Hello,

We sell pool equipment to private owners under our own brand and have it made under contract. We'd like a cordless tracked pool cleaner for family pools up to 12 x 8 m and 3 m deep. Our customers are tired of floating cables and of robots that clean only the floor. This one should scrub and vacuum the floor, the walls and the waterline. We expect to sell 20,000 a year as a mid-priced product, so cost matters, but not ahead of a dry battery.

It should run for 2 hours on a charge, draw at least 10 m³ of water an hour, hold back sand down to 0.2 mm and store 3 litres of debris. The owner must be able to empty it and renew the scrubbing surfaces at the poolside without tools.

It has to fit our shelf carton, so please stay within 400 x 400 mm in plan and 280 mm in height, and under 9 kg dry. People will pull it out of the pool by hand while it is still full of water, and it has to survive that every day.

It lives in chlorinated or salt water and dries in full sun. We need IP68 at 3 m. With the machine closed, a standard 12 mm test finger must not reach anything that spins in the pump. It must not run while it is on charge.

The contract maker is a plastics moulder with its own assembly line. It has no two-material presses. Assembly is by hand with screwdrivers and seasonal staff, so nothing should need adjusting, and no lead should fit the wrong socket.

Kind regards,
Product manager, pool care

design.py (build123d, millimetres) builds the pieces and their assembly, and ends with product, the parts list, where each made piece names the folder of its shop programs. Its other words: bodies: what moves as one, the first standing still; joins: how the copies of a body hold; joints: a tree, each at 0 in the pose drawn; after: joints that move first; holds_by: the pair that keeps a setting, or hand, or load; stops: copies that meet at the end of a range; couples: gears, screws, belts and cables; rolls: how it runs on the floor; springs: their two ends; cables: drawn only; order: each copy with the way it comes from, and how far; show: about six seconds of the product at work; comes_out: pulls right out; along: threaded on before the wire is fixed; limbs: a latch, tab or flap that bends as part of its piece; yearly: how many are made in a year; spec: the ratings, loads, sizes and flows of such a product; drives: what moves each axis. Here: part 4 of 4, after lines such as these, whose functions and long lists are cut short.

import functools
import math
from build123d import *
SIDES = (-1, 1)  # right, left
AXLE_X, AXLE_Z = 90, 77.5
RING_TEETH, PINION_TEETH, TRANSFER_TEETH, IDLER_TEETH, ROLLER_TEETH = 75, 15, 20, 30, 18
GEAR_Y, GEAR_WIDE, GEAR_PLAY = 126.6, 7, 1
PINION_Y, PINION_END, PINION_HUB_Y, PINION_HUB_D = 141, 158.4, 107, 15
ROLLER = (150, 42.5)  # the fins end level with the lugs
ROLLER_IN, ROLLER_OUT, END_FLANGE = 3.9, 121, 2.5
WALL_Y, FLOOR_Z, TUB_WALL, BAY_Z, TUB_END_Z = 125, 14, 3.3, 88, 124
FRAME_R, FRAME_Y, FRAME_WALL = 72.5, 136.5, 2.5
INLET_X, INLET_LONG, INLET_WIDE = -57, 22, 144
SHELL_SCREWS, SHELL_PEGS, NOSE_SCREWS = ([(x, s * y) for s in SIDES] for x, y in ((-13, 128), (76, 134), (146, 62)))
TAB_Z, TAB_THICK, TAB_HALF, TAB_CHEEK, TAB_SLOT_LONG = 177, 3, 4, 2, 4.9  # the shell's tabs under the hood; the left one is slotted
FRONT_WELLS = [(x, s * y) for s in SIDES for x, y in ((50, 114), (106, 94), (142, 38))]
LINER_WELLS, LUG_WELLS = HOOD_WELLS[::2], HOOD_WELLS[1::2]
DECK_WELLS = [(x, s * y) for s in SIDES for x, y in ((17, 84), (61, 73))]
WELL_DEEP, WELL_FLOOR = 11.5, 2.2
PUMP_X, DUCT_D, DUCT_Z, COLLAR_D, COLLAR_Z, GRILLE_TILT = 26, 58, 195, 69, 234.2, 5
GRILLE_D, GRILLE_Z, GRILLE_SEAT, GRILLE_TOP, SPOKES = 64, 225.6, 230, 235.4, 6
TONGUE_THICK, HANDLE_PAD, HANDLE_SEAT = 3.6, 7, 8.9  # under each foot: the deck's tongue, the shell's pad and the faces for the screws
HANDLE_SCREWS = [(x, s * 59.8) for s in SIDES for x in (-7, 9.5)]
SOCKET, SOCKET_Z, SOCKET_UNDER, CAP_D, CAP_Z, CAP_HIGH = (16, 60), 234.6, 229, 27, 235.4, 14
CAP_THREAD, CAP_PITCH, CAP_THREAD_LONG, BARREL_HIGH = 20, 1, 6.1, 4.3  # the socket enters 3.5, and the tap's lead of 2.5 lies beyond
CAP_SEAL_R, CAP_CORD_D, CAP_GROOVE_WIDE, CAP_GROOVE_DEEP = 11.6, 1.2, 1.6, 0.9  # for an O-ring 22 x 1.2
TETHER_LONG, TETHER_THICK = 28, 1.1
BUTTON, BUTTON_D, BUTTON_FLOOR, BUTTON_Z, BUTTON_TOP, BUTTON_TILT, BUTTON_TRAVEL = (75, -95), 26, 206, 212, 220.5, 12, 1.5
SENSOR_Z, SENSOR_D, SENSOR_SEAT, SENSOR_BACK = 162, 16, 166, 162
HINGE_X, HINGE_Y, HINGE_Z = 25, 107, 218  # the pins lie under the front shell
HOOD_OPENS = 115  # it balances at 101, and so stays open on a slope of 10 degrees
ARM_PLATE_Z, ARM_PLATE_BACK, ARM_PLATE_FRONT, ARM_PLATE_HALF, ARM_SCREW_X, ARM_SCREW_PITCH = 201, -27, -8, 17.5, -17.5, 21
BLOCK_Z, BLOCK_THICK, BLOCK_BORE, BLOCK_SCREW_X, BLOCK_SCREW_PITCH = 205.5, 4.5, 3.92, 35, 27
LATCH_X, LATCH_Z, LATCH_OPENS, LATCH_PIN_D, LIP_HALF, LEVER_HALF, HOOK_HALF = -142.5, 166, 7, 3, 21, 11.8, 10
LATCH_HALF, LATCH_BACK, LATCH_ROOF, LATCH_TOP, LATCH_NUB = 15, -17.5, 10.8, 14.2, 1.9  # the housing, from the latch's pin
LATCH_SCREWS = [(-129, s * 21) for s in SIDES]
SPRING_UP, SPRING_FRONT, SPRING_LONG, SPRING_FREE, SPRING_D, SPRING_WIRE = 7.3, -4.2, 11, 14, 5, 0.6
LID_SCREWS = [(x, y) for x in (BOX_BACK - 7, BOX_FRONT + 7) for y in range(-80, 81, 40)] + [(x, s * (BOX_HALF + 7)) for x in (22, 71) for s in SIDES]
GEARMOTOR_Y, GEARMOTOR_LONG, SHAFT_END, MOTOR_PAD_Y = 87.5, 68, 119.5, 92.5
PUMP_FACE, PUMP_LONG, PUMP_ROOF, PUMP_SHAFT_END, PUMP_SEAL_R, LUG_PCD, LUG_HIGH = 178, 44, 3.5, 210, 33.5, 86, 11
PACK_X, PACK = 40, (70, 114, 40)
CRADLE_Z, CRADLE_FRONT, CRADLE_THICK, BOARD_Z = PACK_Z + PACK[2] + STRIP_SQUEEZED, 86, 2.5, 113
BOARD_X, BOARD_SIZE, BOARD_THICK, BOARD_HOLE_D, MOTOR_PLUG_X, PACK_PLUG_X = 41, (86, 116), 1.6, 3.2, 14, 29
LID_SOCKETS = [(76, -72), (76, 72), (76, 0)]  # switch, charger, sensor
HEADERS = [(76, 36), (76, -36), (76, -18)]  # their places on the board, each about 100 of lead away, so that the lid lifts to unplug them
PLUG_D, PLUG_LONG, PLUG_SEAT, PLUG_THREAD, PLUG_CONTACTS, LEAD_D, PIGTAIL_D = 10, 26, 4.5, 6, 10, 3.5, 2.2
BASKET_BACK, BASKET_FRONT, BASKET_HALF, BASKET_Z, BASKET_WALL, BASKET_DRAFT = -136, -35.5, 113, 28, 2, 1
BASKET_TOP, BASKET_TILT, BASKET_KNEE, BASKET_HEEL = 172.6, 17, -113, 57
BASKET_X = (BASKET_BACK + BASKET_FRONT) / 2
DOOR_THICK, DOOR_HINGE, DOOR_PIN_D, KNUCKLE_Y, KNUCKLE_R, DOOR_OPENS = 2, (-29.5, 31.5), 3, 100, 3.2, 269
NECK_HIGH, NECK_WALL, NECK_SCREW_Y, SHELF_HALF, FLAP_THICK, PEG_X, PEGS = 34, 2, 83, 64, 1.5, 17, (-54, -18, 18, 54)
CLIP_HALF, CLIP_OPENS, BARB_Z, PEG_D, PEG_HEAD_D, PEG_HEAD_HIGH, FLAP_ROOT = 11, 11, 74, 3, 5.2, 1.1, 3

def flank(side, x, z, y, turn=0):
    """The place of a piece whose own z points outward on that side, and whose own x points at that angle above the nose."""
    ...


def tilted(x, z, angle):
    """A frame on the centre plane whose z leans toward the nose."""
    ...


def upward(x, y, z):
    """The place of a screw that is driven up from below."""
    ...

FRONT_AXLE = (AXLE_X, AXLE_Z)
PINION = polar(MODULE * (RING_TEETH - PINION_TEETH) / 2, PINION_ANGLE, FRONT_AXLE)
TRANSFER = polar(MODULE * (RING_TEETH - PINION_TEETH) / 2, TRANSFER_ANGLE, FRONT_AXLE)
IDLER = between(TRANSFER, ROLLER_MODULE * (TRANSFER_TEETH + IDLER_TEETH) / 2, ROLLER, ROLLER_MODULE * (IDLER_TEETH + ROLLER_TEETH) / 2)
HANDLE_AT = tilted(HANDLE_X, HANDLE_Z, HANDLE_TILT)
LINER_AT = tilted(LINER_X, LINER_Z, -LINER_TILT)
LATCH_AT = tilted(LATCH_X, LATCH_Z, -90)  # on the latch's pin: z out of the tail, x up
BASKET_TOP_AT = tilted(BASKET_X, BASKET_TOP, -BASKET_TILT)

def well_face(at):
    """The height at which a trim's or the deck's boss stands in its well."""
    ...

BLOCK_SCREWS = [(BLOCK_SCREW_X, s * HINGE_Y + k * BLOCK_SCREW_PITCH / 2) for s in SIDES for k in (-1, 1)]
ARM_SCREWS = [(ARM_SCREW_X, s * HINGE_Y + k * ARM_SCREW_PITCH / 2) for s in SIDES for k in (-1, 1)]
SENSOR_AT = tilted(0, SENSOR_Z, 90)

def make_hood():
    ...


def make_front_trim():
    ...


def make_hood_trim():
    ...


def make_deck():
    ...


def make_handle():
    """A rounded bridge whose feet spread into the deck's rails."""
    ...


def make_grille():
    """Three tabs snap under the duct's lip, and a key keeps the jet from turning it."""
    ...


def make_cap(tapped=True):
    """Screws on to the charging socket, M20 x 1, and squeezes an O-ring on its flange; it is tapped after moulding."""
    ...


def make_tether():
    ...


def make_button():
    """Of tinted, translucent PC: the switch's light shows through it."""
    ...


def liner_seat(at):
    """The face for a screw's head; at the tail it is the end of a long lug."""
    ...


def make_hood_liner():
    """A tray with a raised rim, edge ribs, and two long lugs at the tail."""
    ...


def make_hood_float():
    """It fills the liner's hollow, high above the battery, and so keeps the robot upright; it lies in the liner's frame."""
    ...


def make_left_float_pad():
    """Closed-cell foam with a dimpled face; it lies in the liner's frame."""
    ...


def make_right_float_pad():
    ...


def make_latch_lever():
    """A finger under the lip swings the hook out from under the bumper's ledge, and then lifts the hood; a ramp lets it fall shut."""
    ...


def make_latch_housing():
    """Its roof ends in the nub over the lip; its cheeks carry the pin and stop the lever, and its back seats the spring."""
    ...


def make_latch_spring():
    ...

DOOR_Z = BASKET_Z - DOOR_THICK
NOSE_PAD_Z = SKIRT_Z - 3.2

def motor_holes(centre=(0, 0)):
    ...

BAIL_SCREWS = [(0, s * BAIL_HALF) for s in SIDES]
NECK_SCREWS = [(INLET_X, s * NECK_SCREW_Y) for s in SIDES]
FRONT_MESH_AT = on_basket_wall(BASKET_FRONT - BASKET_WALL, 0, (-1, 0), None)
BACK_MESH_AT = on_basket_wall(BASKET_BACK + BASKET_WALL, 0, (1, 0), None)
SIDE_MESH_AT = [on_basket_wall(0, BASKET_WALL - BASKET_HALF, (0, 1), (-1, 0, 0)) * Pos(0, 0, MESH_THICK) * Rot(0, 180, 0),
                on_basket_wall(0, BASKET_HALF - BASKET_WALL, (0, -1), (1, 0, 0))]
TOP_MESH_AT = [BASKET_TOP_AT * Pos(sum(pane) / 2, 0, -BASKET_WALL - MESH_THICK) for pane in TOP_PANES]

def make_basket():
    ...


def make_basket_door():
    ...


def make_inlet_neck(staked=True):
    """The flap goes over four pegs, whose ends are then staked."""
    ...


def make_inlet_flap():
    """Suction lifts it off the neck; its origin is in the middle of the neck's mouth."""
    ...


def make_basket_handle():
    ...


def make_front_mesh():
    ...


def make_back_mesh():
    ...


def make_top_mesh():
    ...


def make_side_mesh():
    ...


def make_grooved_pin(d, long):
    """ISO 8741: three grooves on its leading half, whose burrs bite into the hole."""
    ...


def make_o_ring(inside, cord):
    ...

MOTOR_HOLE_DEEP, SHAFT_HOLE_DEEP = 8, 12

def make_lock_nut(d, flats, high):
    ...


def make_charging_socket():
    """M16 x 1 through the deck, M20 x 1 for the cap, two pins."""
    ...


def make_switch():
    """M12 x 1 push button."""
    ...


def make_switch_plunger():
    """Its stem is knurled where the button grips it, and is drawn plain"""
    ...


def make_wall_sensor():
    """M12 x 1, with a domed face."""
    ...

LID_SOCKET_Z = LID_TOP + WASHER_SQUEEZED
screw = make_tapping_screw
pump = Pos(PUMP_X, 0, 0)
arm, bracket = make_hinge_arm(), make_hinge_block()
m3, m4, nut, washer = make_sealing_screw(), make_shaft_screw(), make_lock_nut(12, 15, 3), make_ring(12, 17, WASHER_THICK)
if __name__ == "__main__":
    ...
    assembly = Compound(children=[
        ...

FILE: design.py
        *[Pos(*at, TAB_Z + TAB_THICK) * screw(3.5, 13) for at in SHELL_SCREWS],  # Shell screw
        *[upward(*at, NOSE_PAD_Z) * screw(3.5, 13) for at in NOSE_SCREWS],  # Nose screw
        make_front_trim(),  # Front trim-1
        *[upward(*at, well_face(at) - WELL_FLOOR) * screw(2.9, 9.5) for at in FRONT_WELLS],  # Trim screw
        make_deck(),  # Deck-1
        *[upward(*at, well_face(at) - WELL_FLOOR) * screw(3.5, 13) for at in DECK_WELLS],  # Deck screw
        HANDLE_AT * make_handle(),  # Handle-1
        *[HANDLE_AT * upward(*at, -HANDLE_SEAT) * screw(3.5, 16) for at in HANDLE_SCREWS],  # Handle screw
        pump * Pos(0, 0, GRILLE_Z) * make_grille(),  # Grille-1
        Pos(*SOCKET, SOCKET_Z) * make_charging_socket(),  # Charging socket-1
        Pos(*SOCKET, SOCKET_UNDER - 4) * make_lock_nut(16, 19, 4),  # Socket nut-1
        Pos(*SOCKET, CAP_Z + CAP_GROOVE_DEEP / 2) * make_o_ring(2 * CAP_SEAL_R - CAP_CORD_D, CAP_CORD_D),  # Cap seal-1
        Pos(*SOCKET, CAP_Z) * make_cap(),  # Cap-1
        Pos(*SOCKET, CAP_Z + CAP_HIGH) * make_tether(),  # Tether-1
        Pos(*SOCKET, CAP_Z + CAP_HIGH + TETHER_THICK + 0.2) * screw(2.9, 6.5),  # Tether screw-1
        Pos(*BUTTON, BUTTON_FLOOR) * make_switch(),  # Switch-1
        Pos(*BUTTON, BUTTON_FLOOR) * make_switch_plunger(),  # Switch plunger-1
        Pos(*BUTTON, BUTTON_Z) * make_button(),  # Button-1
        Pos(*BUTTON, BUTTON_FLOOR - 5.5) * nut,  # Panel nut-1
        SENSOR_AT * Pos(0, 0, SENSOR_SEAT) * make_wall_sensor(),  # Wall sensor-1
        SENSOR_AT * Pos(0, 0, SENSOR_BACK - 3) * Rot(0, 0, 30) * nut,  # Panel nut-2

        *[Pos(HINGE_X, s * HINGE_Y, HINGE_Z) * bracket for s in SIDES],  # Hinge block
        *[upward(*at, BLOCK_Z) * screw(3.5, 13) for at in BLOCK_SCREWS],  # Hinge block screw
        *[flank(s, HINGE_X, HINGE_Z, HINGE_Y - 9) * make_grooved_pin(4, 18) for s in SIDES],  # Hinge pin
        *[flank(-1, HINGE_X, HINGE_Z, -s * HINGE_Y) * arm for s in SIDES],  # Hinge arm
        *[upward(*at, ARM_PLATE_Z - 3.1) * screw(3.5, 13) for at in ARM_SCREWS],  # Hinge arm screw
        make_hood(),  # Hood-1
        make_hood_trim(),  # Hood trim-1
        make_hood_liner(),  # Hood liner-1
        *[upward(*at, liner_seat(at)) * screw(2.9, 13) for at in LINER_WELLS],  # Liner screw
        *[upward(*at, liner_seat(at)) * screw(2.9, 25) for at in LUG_WELLS],  # Lug screw
        LINER_AT * make_hood_float(),  # Hood float-1
        LINER_AT * make_right_float_pad(),  # Right float pad-1
        LINER_AT * make_left_float_pad(),  # Left float pad-1
        LATCH_AT * make_latch_housing(),  # Latch housing-1
        LATCH_AT * make_latch_lever(),  # Latch lever-1
        LATCH_AT * Pos(SPRING_UP, 0, SPRING_FRONT - SPRING_LONG) * make_latch_spring(),  # Latch spring-1
        flank(1, LATCH_X, LATCH_Z, -LATCH_HALF) * make_grooved_pin(LATCH_PIN_D, 2 * LATCH_HALF),  # Latch pin-1
        *[upward(*at, LATCH_Z + LATCH_ROOF) * screw(2.9, 9.5) for at in LATCH_SCREWS],  # Latch screw

        make_basket(),  # Basket-1
        FRONT_MESH_AT * make_front_mesh(),  # Front mesh-1
        BACK_MESH_AT * make_back_mesh(),  # Back mesh-1
        *[place * make_side_mesh() for place in SIDE_MESH_AT],  # Side mesh
        *[place * make_top_mesh() for place in TOP_MESH_AT],  # Top mesh
        BASKET_TOP_AT * make_basket_handle(),  # Basket handle-1
        *[BASKET_TOP_AT * upward(*at, -BASKET_WALL) * screw(2.9, 9.5) for at in BAIL_SCREWS],  # Basket handle screw
        make_basket_door(),  # Basket door-1
        *[flank(s, *DOOR_HINGE, KNUCKLE_Y - 11) * make_grooved_pin(DOOR_PIN_D, 16) for s in SIDES],  # Door pin
        make_inlet_neck(),  # Inlet neck-1
        *[upward(*at, DOOR_Z) * screw(2.9, 9.5) for at in NECK_SCREWS],  # Neck screw
        Pos(INLET_X, 0, BASKET_Z + NECK_HIGH) * make_inlet_flap(),  # Inlet flap-1
    ])


# ---------------------------------------------------------------- Product

BLUE, PALE, BLACK, CHARCOAL, WHITE = "#2f82c4 plastic", "#cfc9d1 plastic", "#151517 plastic", "#3b3b3f plastic", "#ebe8e4 plastic"
POM, FILLED = "acetal (POM)", "PBT-GF30"  # PBT runs against acetal, and unlike nylon keeps its size under water
NAMES = {-1: "right", 1: "left"}
UP, DOWN, AHEAD, ASTERN = [0, 0, 1], [0, 0, -1], [1, 0, 0], [-1, 0, 0]
RING_RATIO = RING_TEETH / PINION_TEETH
MESH = ["Front mesh-1", "Back mesh-1", "Side mesh-1", "Side mesh-2", "Top mesh-1", "Top mesh-2"]
# M8 connectors to IEC 61076-2-104 for switch, charger and sensor: each pair has its own insert, so that a plug goes on its own socket only
CONNECTORS = [("Lid socket", "Lead plug", "3-pin A-coded"), ("Charger lid socket", "Charger lead plug", "5-pin B-coded"),
              ("Sensor lid socket", "Sensor lead plug", "4-pin A-coded")]


def made(name, material, finish, **more):
    return {name: {"folder": name.lower().replace(" ", "_"), "material": material, "finish": finish, **more}}


def thread(male, d, pitch, z0, z1, at=(0, 0)):
    return {"male": male, "d": d, "pitch": pitch, "from": [*at, z0], "to": [*at, z1]}


def stainless(what, *names, **more):
    return {name: {"bought": what, "material": "stainless steel 316", "finish": "stainless steel", **more} for name in names}


def rubber(what, grams):
    return {"bought": what, "material": "rubber EPDM", "finish": "black rubber", "grams": grams}


def some(name, first, last=None):
    return [f"{name}-{k}" for k in range(first, (last or first) + 1)]


def put(copies, way=None, travel=30, **more):
    return {"put": copies if isinstance(copies, list) else [copies], **({"from": list(way), "travel": travel} if way else {}), **more}


def group(name, *steps):
    return {"group": name, "steps": list(steps)}


def each_side(make):
    """What make gives for the right side, copy 1, and for the left, copy 2."""
    return [item for k, side in enumerate(SIDES, 1) for item in make(k, side, NAMES[side])]


def axle(name, centre, y):
    return {"name": name, "type": "hinge", "on": "frame", "moves": name, "at": [centre[0], y, centre[1]], "axis": [0, 1, 0]}


def lead(d, *points):
    return {"d": d, "finish": "black rubber", "through": [["frame", list(at), list(way)] for at, way in points]}


def normal(place, way=1):
    return [round(way * v, 4) for v in Plane(place).z_dir]


GEARMOTOR = "24 V brushless motor 42 mm with 49:1 planetary gearhead, 8 W, 0.5 N m at 125 rpm, hard-chromed shaft"
PUMP_MOTOR = "24 V brushless motor 42 mm, 30 W, 0.1 N m at 2800 rpm, hard-chromed shaft"
SWITCH = "momentary push button switch M12 IP68 with knurled 6 mm stem and green status LED, 2.1 V 15 mA"
SEALING_SCREW = "sealing screw M3x10 with its O-ring 3x0.8 and a locking patch"
MOTOR_THREADS = [thread(False, 3, 0.5, 0, -MOTOR_HOLE_DEEP, at) for at in motor_holes()]
PLUG_Z, BOARD_EDGE = BOARD_Z + BOARD_THICK + 3.5, BOARD_SIZE[1] / 2
LEFTWARD, RIGHTWARD = [0, 1, 0], [0, -1, 0]


def top_lead(socket, *points):
    """A lead from the top to its plug on the lid; its slack lets the top be lifted and unplugged."""
    return lead(LEAD_D, *points, *[((*socket, LID_SOCKET_Z + PLUG_SEAT + z), DOWN) for z in (PLUG_LONG, PLUG_CONTACTS)])


def pigtail(k, *points):
    """From a socket in the lid to its header on the board."""
    return lead(PIGTAIL_D, ((*LID_SOCKETS[k], LID_SOCKET_Z - 8), DOWN), *points, ((*HEADERS[k], PLUG_Z), DOWN))


def sealing_screws(first, way):
    return [put([f"Motor screw-{n}", f"Screw seal-{n}"], way) for n in range(first, first + 4)]


product = {
    "name": "Cordless tracked pool cleaner",
    "yearly": 20000,
    "pieces": {
        **made("Chassis", "ABS", BLACK), **made("Right side frame", "ABS", CHARCOAL), **made("Left side frame", "ABS", CHARCOAL),
        **made("Side cover", "ASA", PALE),
        **made("Front bumper", "ASA", CHARCOAL), **made("Tail bumper", "ASA", CHARCOAL), **made("Bottom cover", "ABS", BLACK),
        **made("Drain flap", "rubber EPDM", "black rubber"),
        **made("Nose float", "foam", "#9a9a9c plastic"), **made("Hood float", "foam", "#9a9a9c plastic"),
        **made("Front wheel", POM, BLACK), **made("Rear wheel", POM, BLACK), **made("Wheel bush", POM, WHITE), **made("Wheel cover", "ASA", PALE),
        **made("Hub plug", POM, PALE),
        **made("Track", "TPU", "black rubber"), **made("Drive pinion", FILLED, WHITE), **made("Transfer gear", FILLED, WHITE),
        **made("Idler gear", POM, WHITE), **made("Pinion bush", POM, WHITE), **made("Transfer sleeve", POM, WHITE),
        **made("Idler sleeve", FILLED, WHITE),
        **made("Roller gear", FILLED, WHITE), **made("Roller bush", POM, WHITE), **made("Roller tube", "aluminium 6063-T6", "anodised aluminium"),
        **made("Roller end", POM, BLACK),
        **made("Fin ring", "TPE", "black rubber"), **made("Roller support", FILLED, PALE),
        **made("Motor box", FILLED, BLACK), **made("Box lid", FILLED, BLACK), **made("Pump housing", FILLED, "#b4b4b6 plastic"),
        **made("Impeller", "PP-GF30", BLACK),
        **made("Battery cradle", "PC-ABS V0", BLACK), **made("Main board", "FR4", "green plastic"),
        **made("Front shell", "ASA", BLUE), **made("Hood", "ASA", BLUE), **made("Front trim", "ASA", PALE), **made("Hood trim", "ASA", PALE),
        **made("Deck", "ASA", CHARCOAL),
        **made("Handle", "PP-GF30", CHARCOAL), **made("Grille", "ASA", BLUE), **made("Button", "PC", BLUE), **made("Tether", "TPU", "black rubber"),
        **made("Cap", "PC", "clear", threads=[thread(False, CAP_THREAD, CAP_PITCH, 0, CAP_THREAD_LONG)]),
        **made("Hinge block", POM, BLACK), **made("Hinge arm", FILLED, WHITE), **made("Hood liner", "ABS", BLACK),
        **made("Right float pad", "foam", "#6c6c6e plastic"), **made("Left float pad", "foam", "#6c6c6e plastic"),
        **made("Latch housing", "ASA", CHARCOAL), **made("Latch lever", POM, CHARCOAL),
        **made("Latch spring", "stainless steel 316", "stainless steel"),
        **made("Basket", "PP", WHITE), **made("Basket door", "PP", WHITE), **made("Basket handle", "PP", WHITE),
        **made("Inlet neck", "PP", WHITE, set=True), **made("Inlet flap", "TPE", "#62666c plastic"),
        **made("Front mesh", "PP", "#d6d6d2 plastic"), **made("Back mesh", "PP", "#d6d6d2 plastic"), **made("Side mesh", "PP", "#d6d6d2 plastic"),
        **made("Top mesh", "PP", "#d6d6d2 plastic"),

        "Gearmotor": {"bought": GEARMOTOR, "material": "steel", "finish": "zinc steel", "grams": 430, "threads": MOTOR_THREADS},
        "Gearmotor shaft": {"bought": GEARMOTOR, "material": "stainless steel 316", "finish": "chrome", "grams": 16},
        "Pump motor": {"bought": PUMP_MOTOR, "material": "steel", "finish": "zinc steel", "grams": 290, "threads": MOTOR_THREADS},
        "Pump shaft": {"bought": PUMP_MOTOR, "material": "stainless steel 316", "finish": "chrome", "grams": 16,
                       "threads": [thread(False, 4, 0.7, PUMP_SHAFT_END - PUMP_FACE, PUMP_SHAFT_END - PUMP_FACE - SHAFT_HOLE_DEEP)]},
        "Battery": {"bought": "lithium-ion battery pack 6S2P 18650, 22.2 V 6400 mAh, with protection board and thermistor",
                    "finish": "#2456a8 plastic", "grams": 650},
        "Slinger": rubber("slinger washer 8x26x1.5 EPDM", 0.8),
        "Lip seal": {"bought": "twin-lip shaft seal 8x22x7 NBR", "material": "rubber NBR", "finish": "black rubber", "grams": 4},
        "Box gasket": rubber("O-ring 178x3 EPDM", 5), "Pump gasket": rubber("O-ring 64x3 EPDM", 1.8),
        **{socket: {"bought": f"panel connector M8 IP68, {insert}, 30 V 3 A, with pigtail", "material": "stainless steel 316",
                    "finish": "stainless steel", "grams": 9,
                    "threads": [thread(True, 12, 1, 0, -8), thread(True, 8, 1, PLUG_SEAT, PLUG_SEAT + PLUG_THREAD)]} for socket, _, insert in CONNECTORS},
        "Charging socket": {"bought": "charging socket 2-pin IP68 M16, 25.2 V 2 A, with lead", "material": "PA6", "finish": PALE, "grams": 18,
                            "threads": [thread(True, 16, 1, 0, -13), thread(True, CAP_THREAD, CAP_PITCH, CAP_Z - SOCKET_Z, BARREL_HIGH)]},
        **stainless("panel nut M16x1", "Socket nut", grams=4, threads=[thread(False, 16, 1, 0, 4)]),
        **stainless("panel nut M12x1", "Panel nut", "Lid socket nut", grams=2, threads=[thread(False, 12, 1, 0, 3)]),
        **stainless(SWITCH, "Switch", grams=12, threads=[thread(True, 12, 1, 0, -12)]), **stainless(SWITCH, "Switch plunger", grams=2),
        "Wall sensor": {"bought": "ultrasonic wall sensor M12 IP68, 3.3 V 10 mA, with lead", "material": "ABS", "finish": BLACK, "grams": 14,
                        "threads": [thread(True, 12, 1, 0, -14)]},
        "Lid socket seal": rubber("sealing washer M12 EPDM 12x17x1.5", 0.2), "Cap seal": rubber("O-ring 22x1.2 EPDM", 0.1),
        **{plug: {"bought": f"cable connector M8 IP68 with stainless coupling nut, {insert}, 30 V 3 A", "material": "stainless steel 316",
                  "finish": BLACK, "grams": 4, "threads": [thread(False, 8, 1, 0, PLUG_THREAD)]} for _, plug, insert in CONNECTORS},
        "Battery strip": {"bought": "self-adhesive closed-cell foam strip 50x10x2", "material": "foam", "finish": BLACK, "grams": 0.15},
        **stainless(SEALING_SCREW, "Motor screw", grams=0.8, threads=[thread(True, 3, 0.5, 0, -10)]), "Screw seal": rubber(SEALING_SCREW, 0.01),
        **stainless("ISO7045 M4x12", "Impeller screw"),
        **stainless("grooved pin ISO 8741 4x18", "Hinge pin", grams=1.8), **stainless("grooved pin ISO 8741 3x16", "Door pin", grams=0.9),
        **stainless("TAPPING 2.9x6.5", "Tether screw", finish="blackened steel"),
        **stainless("TAPPING 2.9x9.5", "Board screw", "Trim screw", "Basket handle screw", "Neck screw", "Ear screw", "Latch screw"),
        **stainless("TAPPING 2.9x13", "Support screw", "Liner screw"), **stainless("TAPPING 2.9x25", "Lug screw"),
        **stainless("grooved pin ISO 8741 3x30", "Latch pin", grams=1.7),
        **stainless("TAPPING 3.5x16", "Handle screw"), **stainless("TAPPING 3.5x19", "Pump screw"),
        **stainless("TAPPING 3.5x13", "Frame screw", "Side cover screw", "Bumper screw", "Bottom screw", "Cradle screw", "Lid screw",
                    "Shell screw", "Deck screw",
                    "Nose screw", "Hinge block screw", "Hinge arm screw"),
        **stainless("TAPPING 4.2x16", "Hub screw"), **stainless("TAPPING 4.2x19", "Box screw"),
    },
    "bodies": {
        "frame": ["Chassis-1"],
        **dict(each_side(lambda k, s, side: [
            (f"{side} front wheel", [f"Front wheel-{k}", f"Wheel bush-{2 * k - 1}", f"Wheel cover-{2 * k - 1}"]),
            (f"{side} rear wheel", [f"Rear wheel-{k}", f"Wheel bush-{2 * k}", f"Wheel cover-{2 * k}"]),
            (f"{side} pinion", [f"Drive pinion-{k}", f"Gearmotor shaft-{k}"]),
            (f"{side} transfer gear", [f"Transfer gear-{k}"]),
            (f"{side} idler", [f"Idler gear-{k}"]),
            (f"{side} roller", [f"Roller gear-{k}", f"Roller tube-{k}", *some("Roller end", 2 * k - 1, 2 * k),
                                *some("Fin ring", 4 * k - 3, 4 * k)])])),
        "impeller": ["Impeller-1", "Impeller screw-1", "Pump shaft-1", "Slinger-1"],
        "button": ["Button-1", "Switch plunger-1"],
        "hood": ["Hood-1", "Hood trim-1", "Hood liner-1", "Hood float-1", "Latch housing-1", "Latch pin-1", "Latch spring-1", *some("Latch screw", 1, 2),
                 *some("Liner screw", 1, 2), *some("Lug screw", 1, 2), "Right float pad-1", "Left float pad-1",
                 *some("Hinge arm", 1, 2), *some("Hinge arm screw", 1, 4)],
        "latch": ["Latch lever-1"],
        "basket": ["Basket-1", *MESH, "Basket handle-1", *some("Basket handle screw", 1, 2)],
        "door": ["Basket door-1", *some("Door pin", 1, 2), "Inlet neck-1", *some("Neck screw", 1, 2), "Inlet flap-1"],
    },
    "joins": [
        *each_side(lambda k, s, side: [
            [f"Wheel bush-{2 * k - 1}", f"Front wheel-{k}", "press"], [f"Wheel bush-{2 * k}", f"Rear wheel-{k}", "press"],
            [f"Wheel cover-{2 * k - 1}", f"Front wheel-{k}", "snap"], [f"Wheel cover-{2 * k}", f"Rear wheel-{k}", "snap"],
            [f"Roller end-{2 * k - 1}", f"Roller tube-{k}", "press"], [f"Roller end-{2 * k}", f"Roller tube-{k}", "press"],
            [f"Pinion bush-{k}", f"{side.title()} side frame-1", "press"],
            [f"Hinge pin-{k}", f"Hinge block-{k}", "press"], [f"Door pin-{k}", "Basket door-1", "press"],
            [f"{side.title()} float pad-1", "Hood liner-1", "glue"], [f"Nose float-{k}", "Chassis-1", "glue"], [f"Battery strip-{k}", "Battery-1", "glue"]]),
        *[[seal, "Motor box-1", "press"] for seal in some("Lip seal", 1, 4)], *[[seal, "Pump housing-1", "press"] for seal in some("Lip seal", 5, 6)],
        ["Slinger-1", "Pump shaft-1", "press"], ["Hood float-1", "Hood liner-1", "glue"],
        *[["Basket-1", panel, "weld"] for panel in MESH], ["Inlet neck-1", "Inlet flap-1", "stake"],
        ["Latch pin-1", "Latch housing-1", "press"], ["Grille-1", "Deck-1", "snap"], ["Tether-1", "Deck-1", "snap"],
        ["Button-1", "Switch plunger-1", "press"],
    ],
    "joints": [
        *each_side(lambda k, s, side: [
            axle(f"{side} front wheel", FRONT_AXLE, s * PINION_END), axle(f"{side} rear wheel", (-AXLE_X, AXLE_Z), s * PINION_END),
            axle(f"{side} pinion", PINION, s * WALL_Y),
            axle(f"{side} transfer gear", TRANSFER, s * FRAME_Y), axle(f"{side} idler", IDLER, s * (GEAR_Y + GEAR_WIDE / 2)),
            axle(f"{side} roller", ROLLER, s * ROLLER_OUT / 2)]),
        {"name": "impeller", "type": "hinge", "on": "frame", "moves": "impeller", "at": [PUMP_X, 0, PUMP_FACE], "axis": UP},
        {"name": "button", "type": "slide", "on": "frame", "moves": "button", "at": [*BUTTON, BUTTON_FLOOR], "axis": DOWN,
         "range": [0, BUTTON_TRAVEL], "holds_by": ["Switch-1", "Switch plunger-1"]},
        {"name": "hood", "type": "hinge", "on": "frame", "moves": "hood", "at": [HINGE_X, 0, HINGE_Z], "axis": [0, 1, 0], "range": [0, HOOD_OPENS],
         "after": {"latch": LATCH_OPENS}, "holds_by": ["Latch lever-1", "Tail bumper-1"]},
        {"name": "latch", "type": "hinge", "on": "hood", "moves": "latch", "at": [LATCH_X, 0, LATCH_Z], "axis": [0, 1, 0], "range": [0, LATCH_OPENS]},
        {"name": "basket", "type": "slide", "on": "frame", "moves": "basket", "at": [BASKET_X, 0, BASKET_Z], "axis": UP, "range": [0, 520],
         "comes_out": True, "after": {"latch": LATCH_OPENS, "hood": HOOD_OPENS}, "holds_by": "hand"},
        {"name": "door", "type": "hinge", "on": "basket", "moves": "door", "at": [DOOR_HINGE[0], 0, DOOR_HINGE[1]], "axis": [0, -1, 0],
         "range": [0, DOOR_OPENS],
         "after": {"latch": LATCH_OPENS, "hood": HOOD_OPENS, "basket": 520, "door clip": CLIP_OPENS}, "holds_by": ["Basket door-1", "Basket-1"]},
    ],
    "limbs": [
        {"name": "door clip", "of": "Basket door-1",
         "box": [[BASKET_BACK - 6, -CLIP_HALF - 1, BASKET_HEEL + 1], [BASKET_BACK + 1, CLIP_HALF + 1, BARB_Z + 12]],
         "at": [BASKET_BACK - 1, 0, BASKET_HEEL + 1], "axis": [0, -1, 0], "range": [0, CLIP_OPENS]},
        {"name": "inlet flap", "of": "Inlet flap-1", "box": [[-INLET_LONG, -INLET_WIDE, -1], [8, INLET_WIDE, 4]],
         "at": [INLET_X + 8, 0, BASKET_Z + NECK_HIGH + FLAP_THICK], "axis": [0, 1, 0], "range": [0, 60]},
    ],
    "springs": [{"copy": "Latch spring-1", "from": ["hood", [LATCH_X - SPRING_FRONT + SPRING_LONG, 0, LATCH_Z + SPRING_UP]],
                 "to": ["latch", [LATCH_X - SPRING_FRONT, 0, LATCH_Z + SPRING_UP]]}],
    "stops": [{"joint": "hood", "at": 0, "between": ["Hood-1", "Tail bumper-1"]},
              {"joint": "hood", "at": HOOD_OPENS, "between": ["Hinge arm-1", "Front shell-1"]},
              *[{"joint": "latch", "at": end, "between": ["Latch lever-1", "Latch housing-1"]} for end in (0, LATCH_OPENS)],
              {"joint": "basket", "at": 0, "between": ["Basket door-1", "Chassis-1"]},
              *[{"joint": "door", "at": end, "between": ["Basket door-1", "Basket-1"]} for end in (0, DOOR_OPENS)],
              {"joint": "button", "at": BUTTON_TRAVEL, "between": ["Switch plunger-1", "Switch-1"]}],
    "couples": each_side(lambda k, s, side: [
        {"follows": f"{side} pinion", "drive": f"{side} front wheel", "ratio": RING_RATIO, "between": [f"Drive pinion-{k}", f"Front wheel-{k}"]},
        {"follows": f"{side} rear wheel", "drive": f"{side} front wheel", "between": [f"Rear wheel-{k}", f"Front wheel-{k}"], "belt": f"Track-{k}"},
        {"follows": f"{side} transfer gear", "drive": f"{side} front wheel", "ratio": RING_RATIO,
         "between": [f"Transfer gear-{k}", f"Front wheel-{k}"]},
        {"follows": f"{side} idler", "drive": f"{side} transfer gear", "ratio": -TRANSFER_TEETH / IDLER_TEETH,
         "between": [f"Idler gear-{k}", f"Transfer gear-{k}"]},
        {"follows": f"{side} roller", "drive": f"{side} idler", "ratio": -IDLER_TEETH / ROLLER_TEETH,
         "between": [f"Roller gear-{k}", f"Idler gear-{k}"]}]),
    # 125 rpm through the 5:1 ring gear moves the track at 11 m/min, and turns the roller at 139 rpm.
    # The blades' pitch of 50 at 2800 rpm sweeps 21 m3/h, and gives 10.5 against the 3.9 kPa of inlet, mesh, guard bars and grille; that takes 0.08 N m.
    # The jet presses the tracks on with 6 N, twice the robot's weight under water.
    "drives": [*each_side(lambda k, s, side: [{"joint": f"{side} front wheel", "by": [f"Gearmotor-{k}", f"Gearmotor shaft-{k}"], "rated": 2.2,
                                               "peak": 5, "speed": 150}]),
               {"joint": "impeller", "by": ["Pump motor-1", "Pump shaft-1"], "rated": 0.1, "peak": 0.2, "speed": 16800}],
    "rolls": {"along": AHEAD, "wheels": each_side(lambda k, s, side: [[f"{side} front wheel", f"Front wheel-{k}"]])},

    # Supply: the pack gives 22.2 V (25.2 full) and 2.3 A in use, 5 A at the most, through its own protection and the board's fuse F1.
    # Logic rail: the push-button latch U7 switches it by Q1, and the charger feeds it too; U1 steps it down to 3.3 V, 0.3 A. Off, the board takes 6 uA.
    # Drive rail, 22.2 V and 5 A: the switch Q2, which is open unless the controller U2 holds it shut, and while a charger is plugged in.
    # Right and left gearmotor: drivers U4 and U5, plugs J2 and J3, 0.4 A each, limited to 0.8. Pump motor: driver U6, plug J4, 1.5 A, 3 A at its peak.
    # All three are sensed by back-EMF and have no brake. U2 writes each driver's motor constants and limits, and reads its current and faults,
    # through the I2C multiplexer U8; it stops them on a stall and when the pump runs dry. U3 is the gyroscope.
    # Button and status light: plug J5. Held for 2 s the button turns the robot on; pressed for 0.3 s it drops both rails, whatever U2 does.
    # Charging socket, 25.2 V and 1.8 A: plug J6, the switch Q3, which U2 shuts only while the pack's thermistor reads 0 to 45 C, and the diode D1,
    # which keeps the pins dead in water. Wall sensor, 3.3 V: plug J7.
    "cables": [
        *each_side(lambda k, s, side: [lead(3, ((PINION[0], s * (GEARMOTOR_Y - GEARMOTOR_LONG), PINION[1]), (0, -s, 0)), ((32, s * 7, 91), ASTERN),
                                            ((MOTOR_PLUG_X, s * 26, 94), (0, s, 0)),
                                            ((MOTOR_PLUG_X, s * 66, 94), (0, s, 0)), ((MOTOR_PLUG_X, s * 79, 106), UP),
                                            ((MOTOR_PLUG_X, s * 66, PLUG_Z), (0, -s, 0)),
                                            ((MOTOR_PLUG_X, s * (BOARD_EDGE - 1), PLUG_Z), (0, -s, 0)))]),
        lead(3.5, ((PACK_X - 8, 0, CRADLE_Z), UP), ((21, -22, 76), (0, -1, 0)), ((20, -62, 76), (0, -1, 0)), ((21, -80, 96), UP),
             ((PACK_PLUG_X, -68, PLUG_Z), (0, 1, 0)), ((PACK_PLUG_X, 1 - BOARD_EDGE, PLUG_Z), (0, 1, 0))),
        lead(3, ((PUMP_X, 0, PUMP_FACE - PUMP_LONG), DOWN), ((36, 4, 124.5), (0.8, 0.6, 0)), ((51, 13, 124.5), AHEAD), ((63, 0, 124.5), (0, -1, 0)),
             ((51, -13, 124.5), ASTERN), ((34, -4.5, 126), (-0.8, 0.6, 0)), ((PUMP_X, 0, PLUG_Z), DOWN)),
        top_lead(LID_SOCKETS[0], ((*BUTTON, BUTTON_FLOOR - 19), DOWN), ((89, -97, 172), AHEAD), ((118, -98, 158), AHEAD), ((134, -80, 153), LEFTWARD),
                 ((120, -62, 156), ASTERN), ((90, -71, 179), ASTERN)),
        top_lead(LID_SOCKETS[1], ((*SOCKET, SOCKET_Z - 22), DOWN), ((29, 62, 200), AHEAD), ((56, 76, 200), (0.8, 0.6, 0)), ((116, 98, 160), AHEAD),
                 ((134, 80, 153), RIGHTWARD), ((120, 62, 156), ASTERN), ((90, 71, 179), ASTERN)),
        top_lead(LID_SOCKETS[2], ((SENSOR_SEAT - 19, 0, SENSOR_Z), ASTERN), ((134, 14, 157), LEFTWARD), ((132, 34, 152), LEFTWARD),
                 ((117, 48, 150), ASTERN), ((103, 32, 152), RIGHTWARD), ((105, 8, 165), (0, -0.6, 0.8)), ((90, 0, 179), ASTERN)),
        pigtail(0, ((76, -63, 118), LEFTWARD), ((68, -44, 121), (-0.3, 1, 0.1)), ((66, -10, 121.5), LEFTWARD), ((68, 14, 123), (0.3, 1, 0.2)),
                ((75, 28, 126), LEFTWARD)),
        pigtail(1, ((77, 63, 118), RIGHTWARD), ((85, 42, 121), RIGHTWARD), ((86, -12, 122), RIGHTWARD), ((81, -29, 126), (-0.6, -0.8, 0))),
        pigtail(2, ((68, 0, 118.5), ASTERN), ((50, 0, 118.5), ASTERN), ((39, -13, 118.5), RIGHTWARD), ((50, -25, 120), AHEAD), ((68, -19, 126), AHEAD)),
    ],
    "order": [
        put("Chassis-1"),
        *each_side(lambda k, s, side: [put(f"Roller bush-{k}", (0, s, 0), 15)]),
        group("roller", put("Roller support-1"), *each_side(lambda k, s, side: [
            group(f"{side} roller half", put(f"Roller tube-{k}"), put(f"Roller end-{2 * k - 1}", (0, -s, 0)),
                  *[put(ring, (0, s, 0), 125) for ring in some("Fin ring", 4 * k - 3, 4 * k)],
                  put(f"Roller end-{2 * k}", (0, s, 0))),
            put(f"@{side} roller half", (0, s, 0), 20)])),
        put("@roller", AHEAD, 90), put(some("Support screw", 1, 2), UP),
        group("sealed unit",
              put("Motor box-1"), put("Battery-1", UP, 120), put(some("Battery strip", 1, 2), UP, 80), put("Battery cradle-1", UP, 80),
              put(some("Cradle screw", 1, 4), UP, 80),
              *each_side(lambda k, s, side: [
                  put([f"Gearmotor-{k}", f"Gearmotor shaft-{k}"], path=[[0, -s * 33, 0], [0, 0, 70]]),
                  *sealing_screws(4 * k - 3, (0, s, 0)),
                  *[put(seal, (0, s, 0), 35) for seal in some("Lip seal", 2 * k - 1, 2 * k)]]),
              put("Main board-1", UP), put(some("Board screw", 1, 4), UP), put("Box gasket-1", UP, 10),
              group("lid",
                    put("Box lid-1"), put(some("Lid socket seal", 1, 3), UP, 10), put([f"{socket}-1" for socket, _, _ in CONNECTORS], UP, 15),
                    put(some("Lid socket nut", 1, 3), DOWN, 15), put("Pump gasket-1", UP, 10),
                    group("pump", put("Pump housing-1"), put(["Pump motor-1", "Pump shaft-1"], DOWN, 85), *sealing_screws(9, UP),
                          put("Lip seal-5", UP, 35), put("Lip seal-6", UP), put("Slinger-1", UP)),
                    put("@pump", UP), put(some("Pump screw", 1, 4), UP)),
              put("@lid", UP), put(some("Lid screw", 1, len(LID_SCREWS)), UP), put("Impeller-1", UP), put("Impeller screw-1", UP)),
        put("@sealed unit", UP, 160), put(some("Box screw", 1, 4), DOWN), put(some("Nose float", 1, 2), UP, 80),
        put([f"{plug}-1" for _, plug, _ in CONNECTORS], UP),
        put(some("Drain flap", 1, 2), DOWN, 15), put("Bottom cover-1", DOWN, 15), put(some("Bottom screw", 1, 6), DOWN),
        group("basket",
              put("Basket-1"), put(MESH[4:], DOWN, 170),
              *[put(panel, path=[[4 * x, 4 * y, -1], [0, 0, -170]]) for panel, (x, y) in zip(MESH, ((-1, 0), (1, 0), (0, 1), (0, -1)))],
              put("Basket handle-1", normal(BASKET_TOP_AT)),
              put(some("Basket handle screw", 1, 2), path=[[v * 12 for v in normal(BASKET_TOP_AT, -1)], [0, 0, -150]]),
              group("door", put("Basket door-1"), put("Inlet neck-1", UP, 50), put(some("Neck screw", 1, 2), DOWN), put("Inlet flap-1", UP, 10)),
              put("@door", DOWN, 70), *each_side(lambda k, s, side: [put(f"Door pin-{k}", (0, s, 0))])),
        put("@basket", UP, 160),
        *each_side(lambda k, s, side: [
            put([f"Transfer sleeve-{k}", f"Idler sleeve-{k}"], (0, s, 0), 40),
            put(f"Roller gear-{k}", (0, s, 0), 40), put(f"Idler gear-{k}", (0, s, 0), 40), put(f"Transfer gear-{k}", (0, s, 0), 40),
            group(f"{side} side", put(f"{side.title()} side frame-1"), put(f"Pinion bush-{k}", (0, s, 0)), put(f"Side cover-{k}", (0, s, 0), 45),
                  put(some("Side cover screw", 2 * k - 1, 2 * k), (0, -s, 0), 50)),
            put(f"@{side} side", (0, s, 0), 45), put(some("Frame screw", 6 * k - 5, 6 * k), (0, s, 0)),
            put(some("Ear screw", 2 * k - 1, 2 * k), (0, s, 0))]),
        group("top",
              put("Front shell-1"), put("Wall sensor-1", AHEAD), put("Panel nut-2", ASTERN, 20),
              group("trim", put("Front trim-1"), put(["Switch-1", "Switch plunger-1"], UP, 45), put("Panel nut-1", DOWN, 20),
                    put("Button-1", UP, 20)),
              put("@trim", UP, 60), put(some("Trim screw", 1, 6), DOWN),
              group("deck", put("Deck-1"), put("Grille-1", UP, 15),
                    put("Charging socket-1", UP), put("Socket nut-1", DOWN, 20), put("Cap seal-1", UP, 10), put("Cap-1", UP, 15), put("Tether-1", UP),
                    put("Tether screw-1", UP, 15)),
              put("@deck", UP, 60), put(some("Deck screw", 1, 4), DOWN),
              put("Handle-1", normal(HANDLE_AT)), put(some("Handle screw", 1, 4), normal(HANDLE_AT, -1), 25),
              *each_side(lambda k, s, side: [group(f"{side} hinge", put(f"Hinge block-{k}"), put(f"Hinge arm-{k}", ASTERN, 50),
                                                   put(f"Hinge pin-{k}", (0, s, 0), 20)),
                                             put(f"@{side} hinge", path=[[0, 0, -7], [-3.5, 0, 0], [0, -3.5 * s, 0], [0, 0, -74]]),
                                             put(some("Hinge block screw", 2 * k - 1, 2 * k), DOWN)]),
              # The shell's screws are driven once the top is on, with the hood swung open; the order stands them in their tabs first
              put(some("Shell screw", 1, 2), UP, 70),
              group("hood", put("Hood-1"), put("Hood trim-1", UP),
                    group("latch", put("Latch housing-1"), put("Latch spring-1", ASTERN), put("Latch lever-1", ASTERN), put("Latch pin-1", RIGHTWARD, 35)),
                    put("@latch", normal(tilted(0, 0, 24), -1), 50), put(some("Latch screw", 1, 2), DOWN),
                    group("liner", put("Hood liner-1"), put("Hood float-1", UP, 40)),
                    put("@liner", DOWN, 80), put(some("Liner screw", 1, 2) + some("Lug screw", 1, 2), DOWN),
                    put(["Right float pad-1", "Left float pad-1"], DOWN, 70)),
              put("@hood", UP, 110), put(some("Hinge arm screw", 1, 4), DOWN, 15), put("Front bumper-1", DOWN, 40),
              put(some("Nose screw", 1, 2), DOWN, 45),
              put("Tail bumper-1", path=[[2.5, 0, 0], [0, 0, -40]])),  # it is hung on the latch's hook
        put("@top", UP, 150),
        *each_side(lambda k, s, side: [
            put(f"Drive pinion-{k}", (0, s, 0), 60),
            *[step for n, end in ((2 * k - 1, "Front"), (2 * k, "Rear")) for step in (
                group(f"{side} {end.lower()} hub", put(f"{end} wheel-{k}"), put(f"Wheel bush-{n}", (0, -s, 0), 35)),
                put(f"@{side} {end.lower()} hub", (0, s, 0), 45),
                put(f"Hub plug-{n}", (0, s, 0), 15), put(f"Hub screw-{n}", (0, s, 0)))],
            put(f"Track-{k}", in_place="wound"), put(some("Wheel cover", 2 * k - 1, 2 * k), (0, s, 0), 20)]),
        put(some("Bumper screw", 1, 2), AHEAD), put(some("Bumper screw", 3, 4), ASTERN),
    ],
    "show": [
        {"move": {"button": BUTTON_TRAVEL}, "seconds": 0.2}, {"move": {"button": 0}, "seconds": 0.2},
        {"move": {"roll": 300, "impeller": 2880, "inlet flap": 50}, "seconds": 2, "steady": True},
        {"move": {"roll": 150, "impeller": 4320}, "seconds": 1, "steady": True},
        {"move": {"latch": LATCH_OPENS, "inlet flap": 0}, "seconds": 0.3}, {"move": {"hood": HOOD_OPENS}, "seconds": 1},
        {"move": {"basket": 270}, "seconds": 0.9}, {"move": {"basket": 0}, "seconds": 0.7}, {"move": {"hood": 0}, "seconds": 0.7},
        {"move": {"latch": 0}, "seconds": 0.2},
    ],
    # The handle lifts the robot with 7 litres of water in it, at 1.2 g.
    "spec": {"size": [360, 360, 260], "grams": 8100, "volts": 22.2, "watts": 51, "ip": 68, "run_hours": 2,
             "loads": [{"on": "Handle-1", "newtons": 180, "way": UP}, {"in": "Motor box-1", "bar": 0.3}]},
}
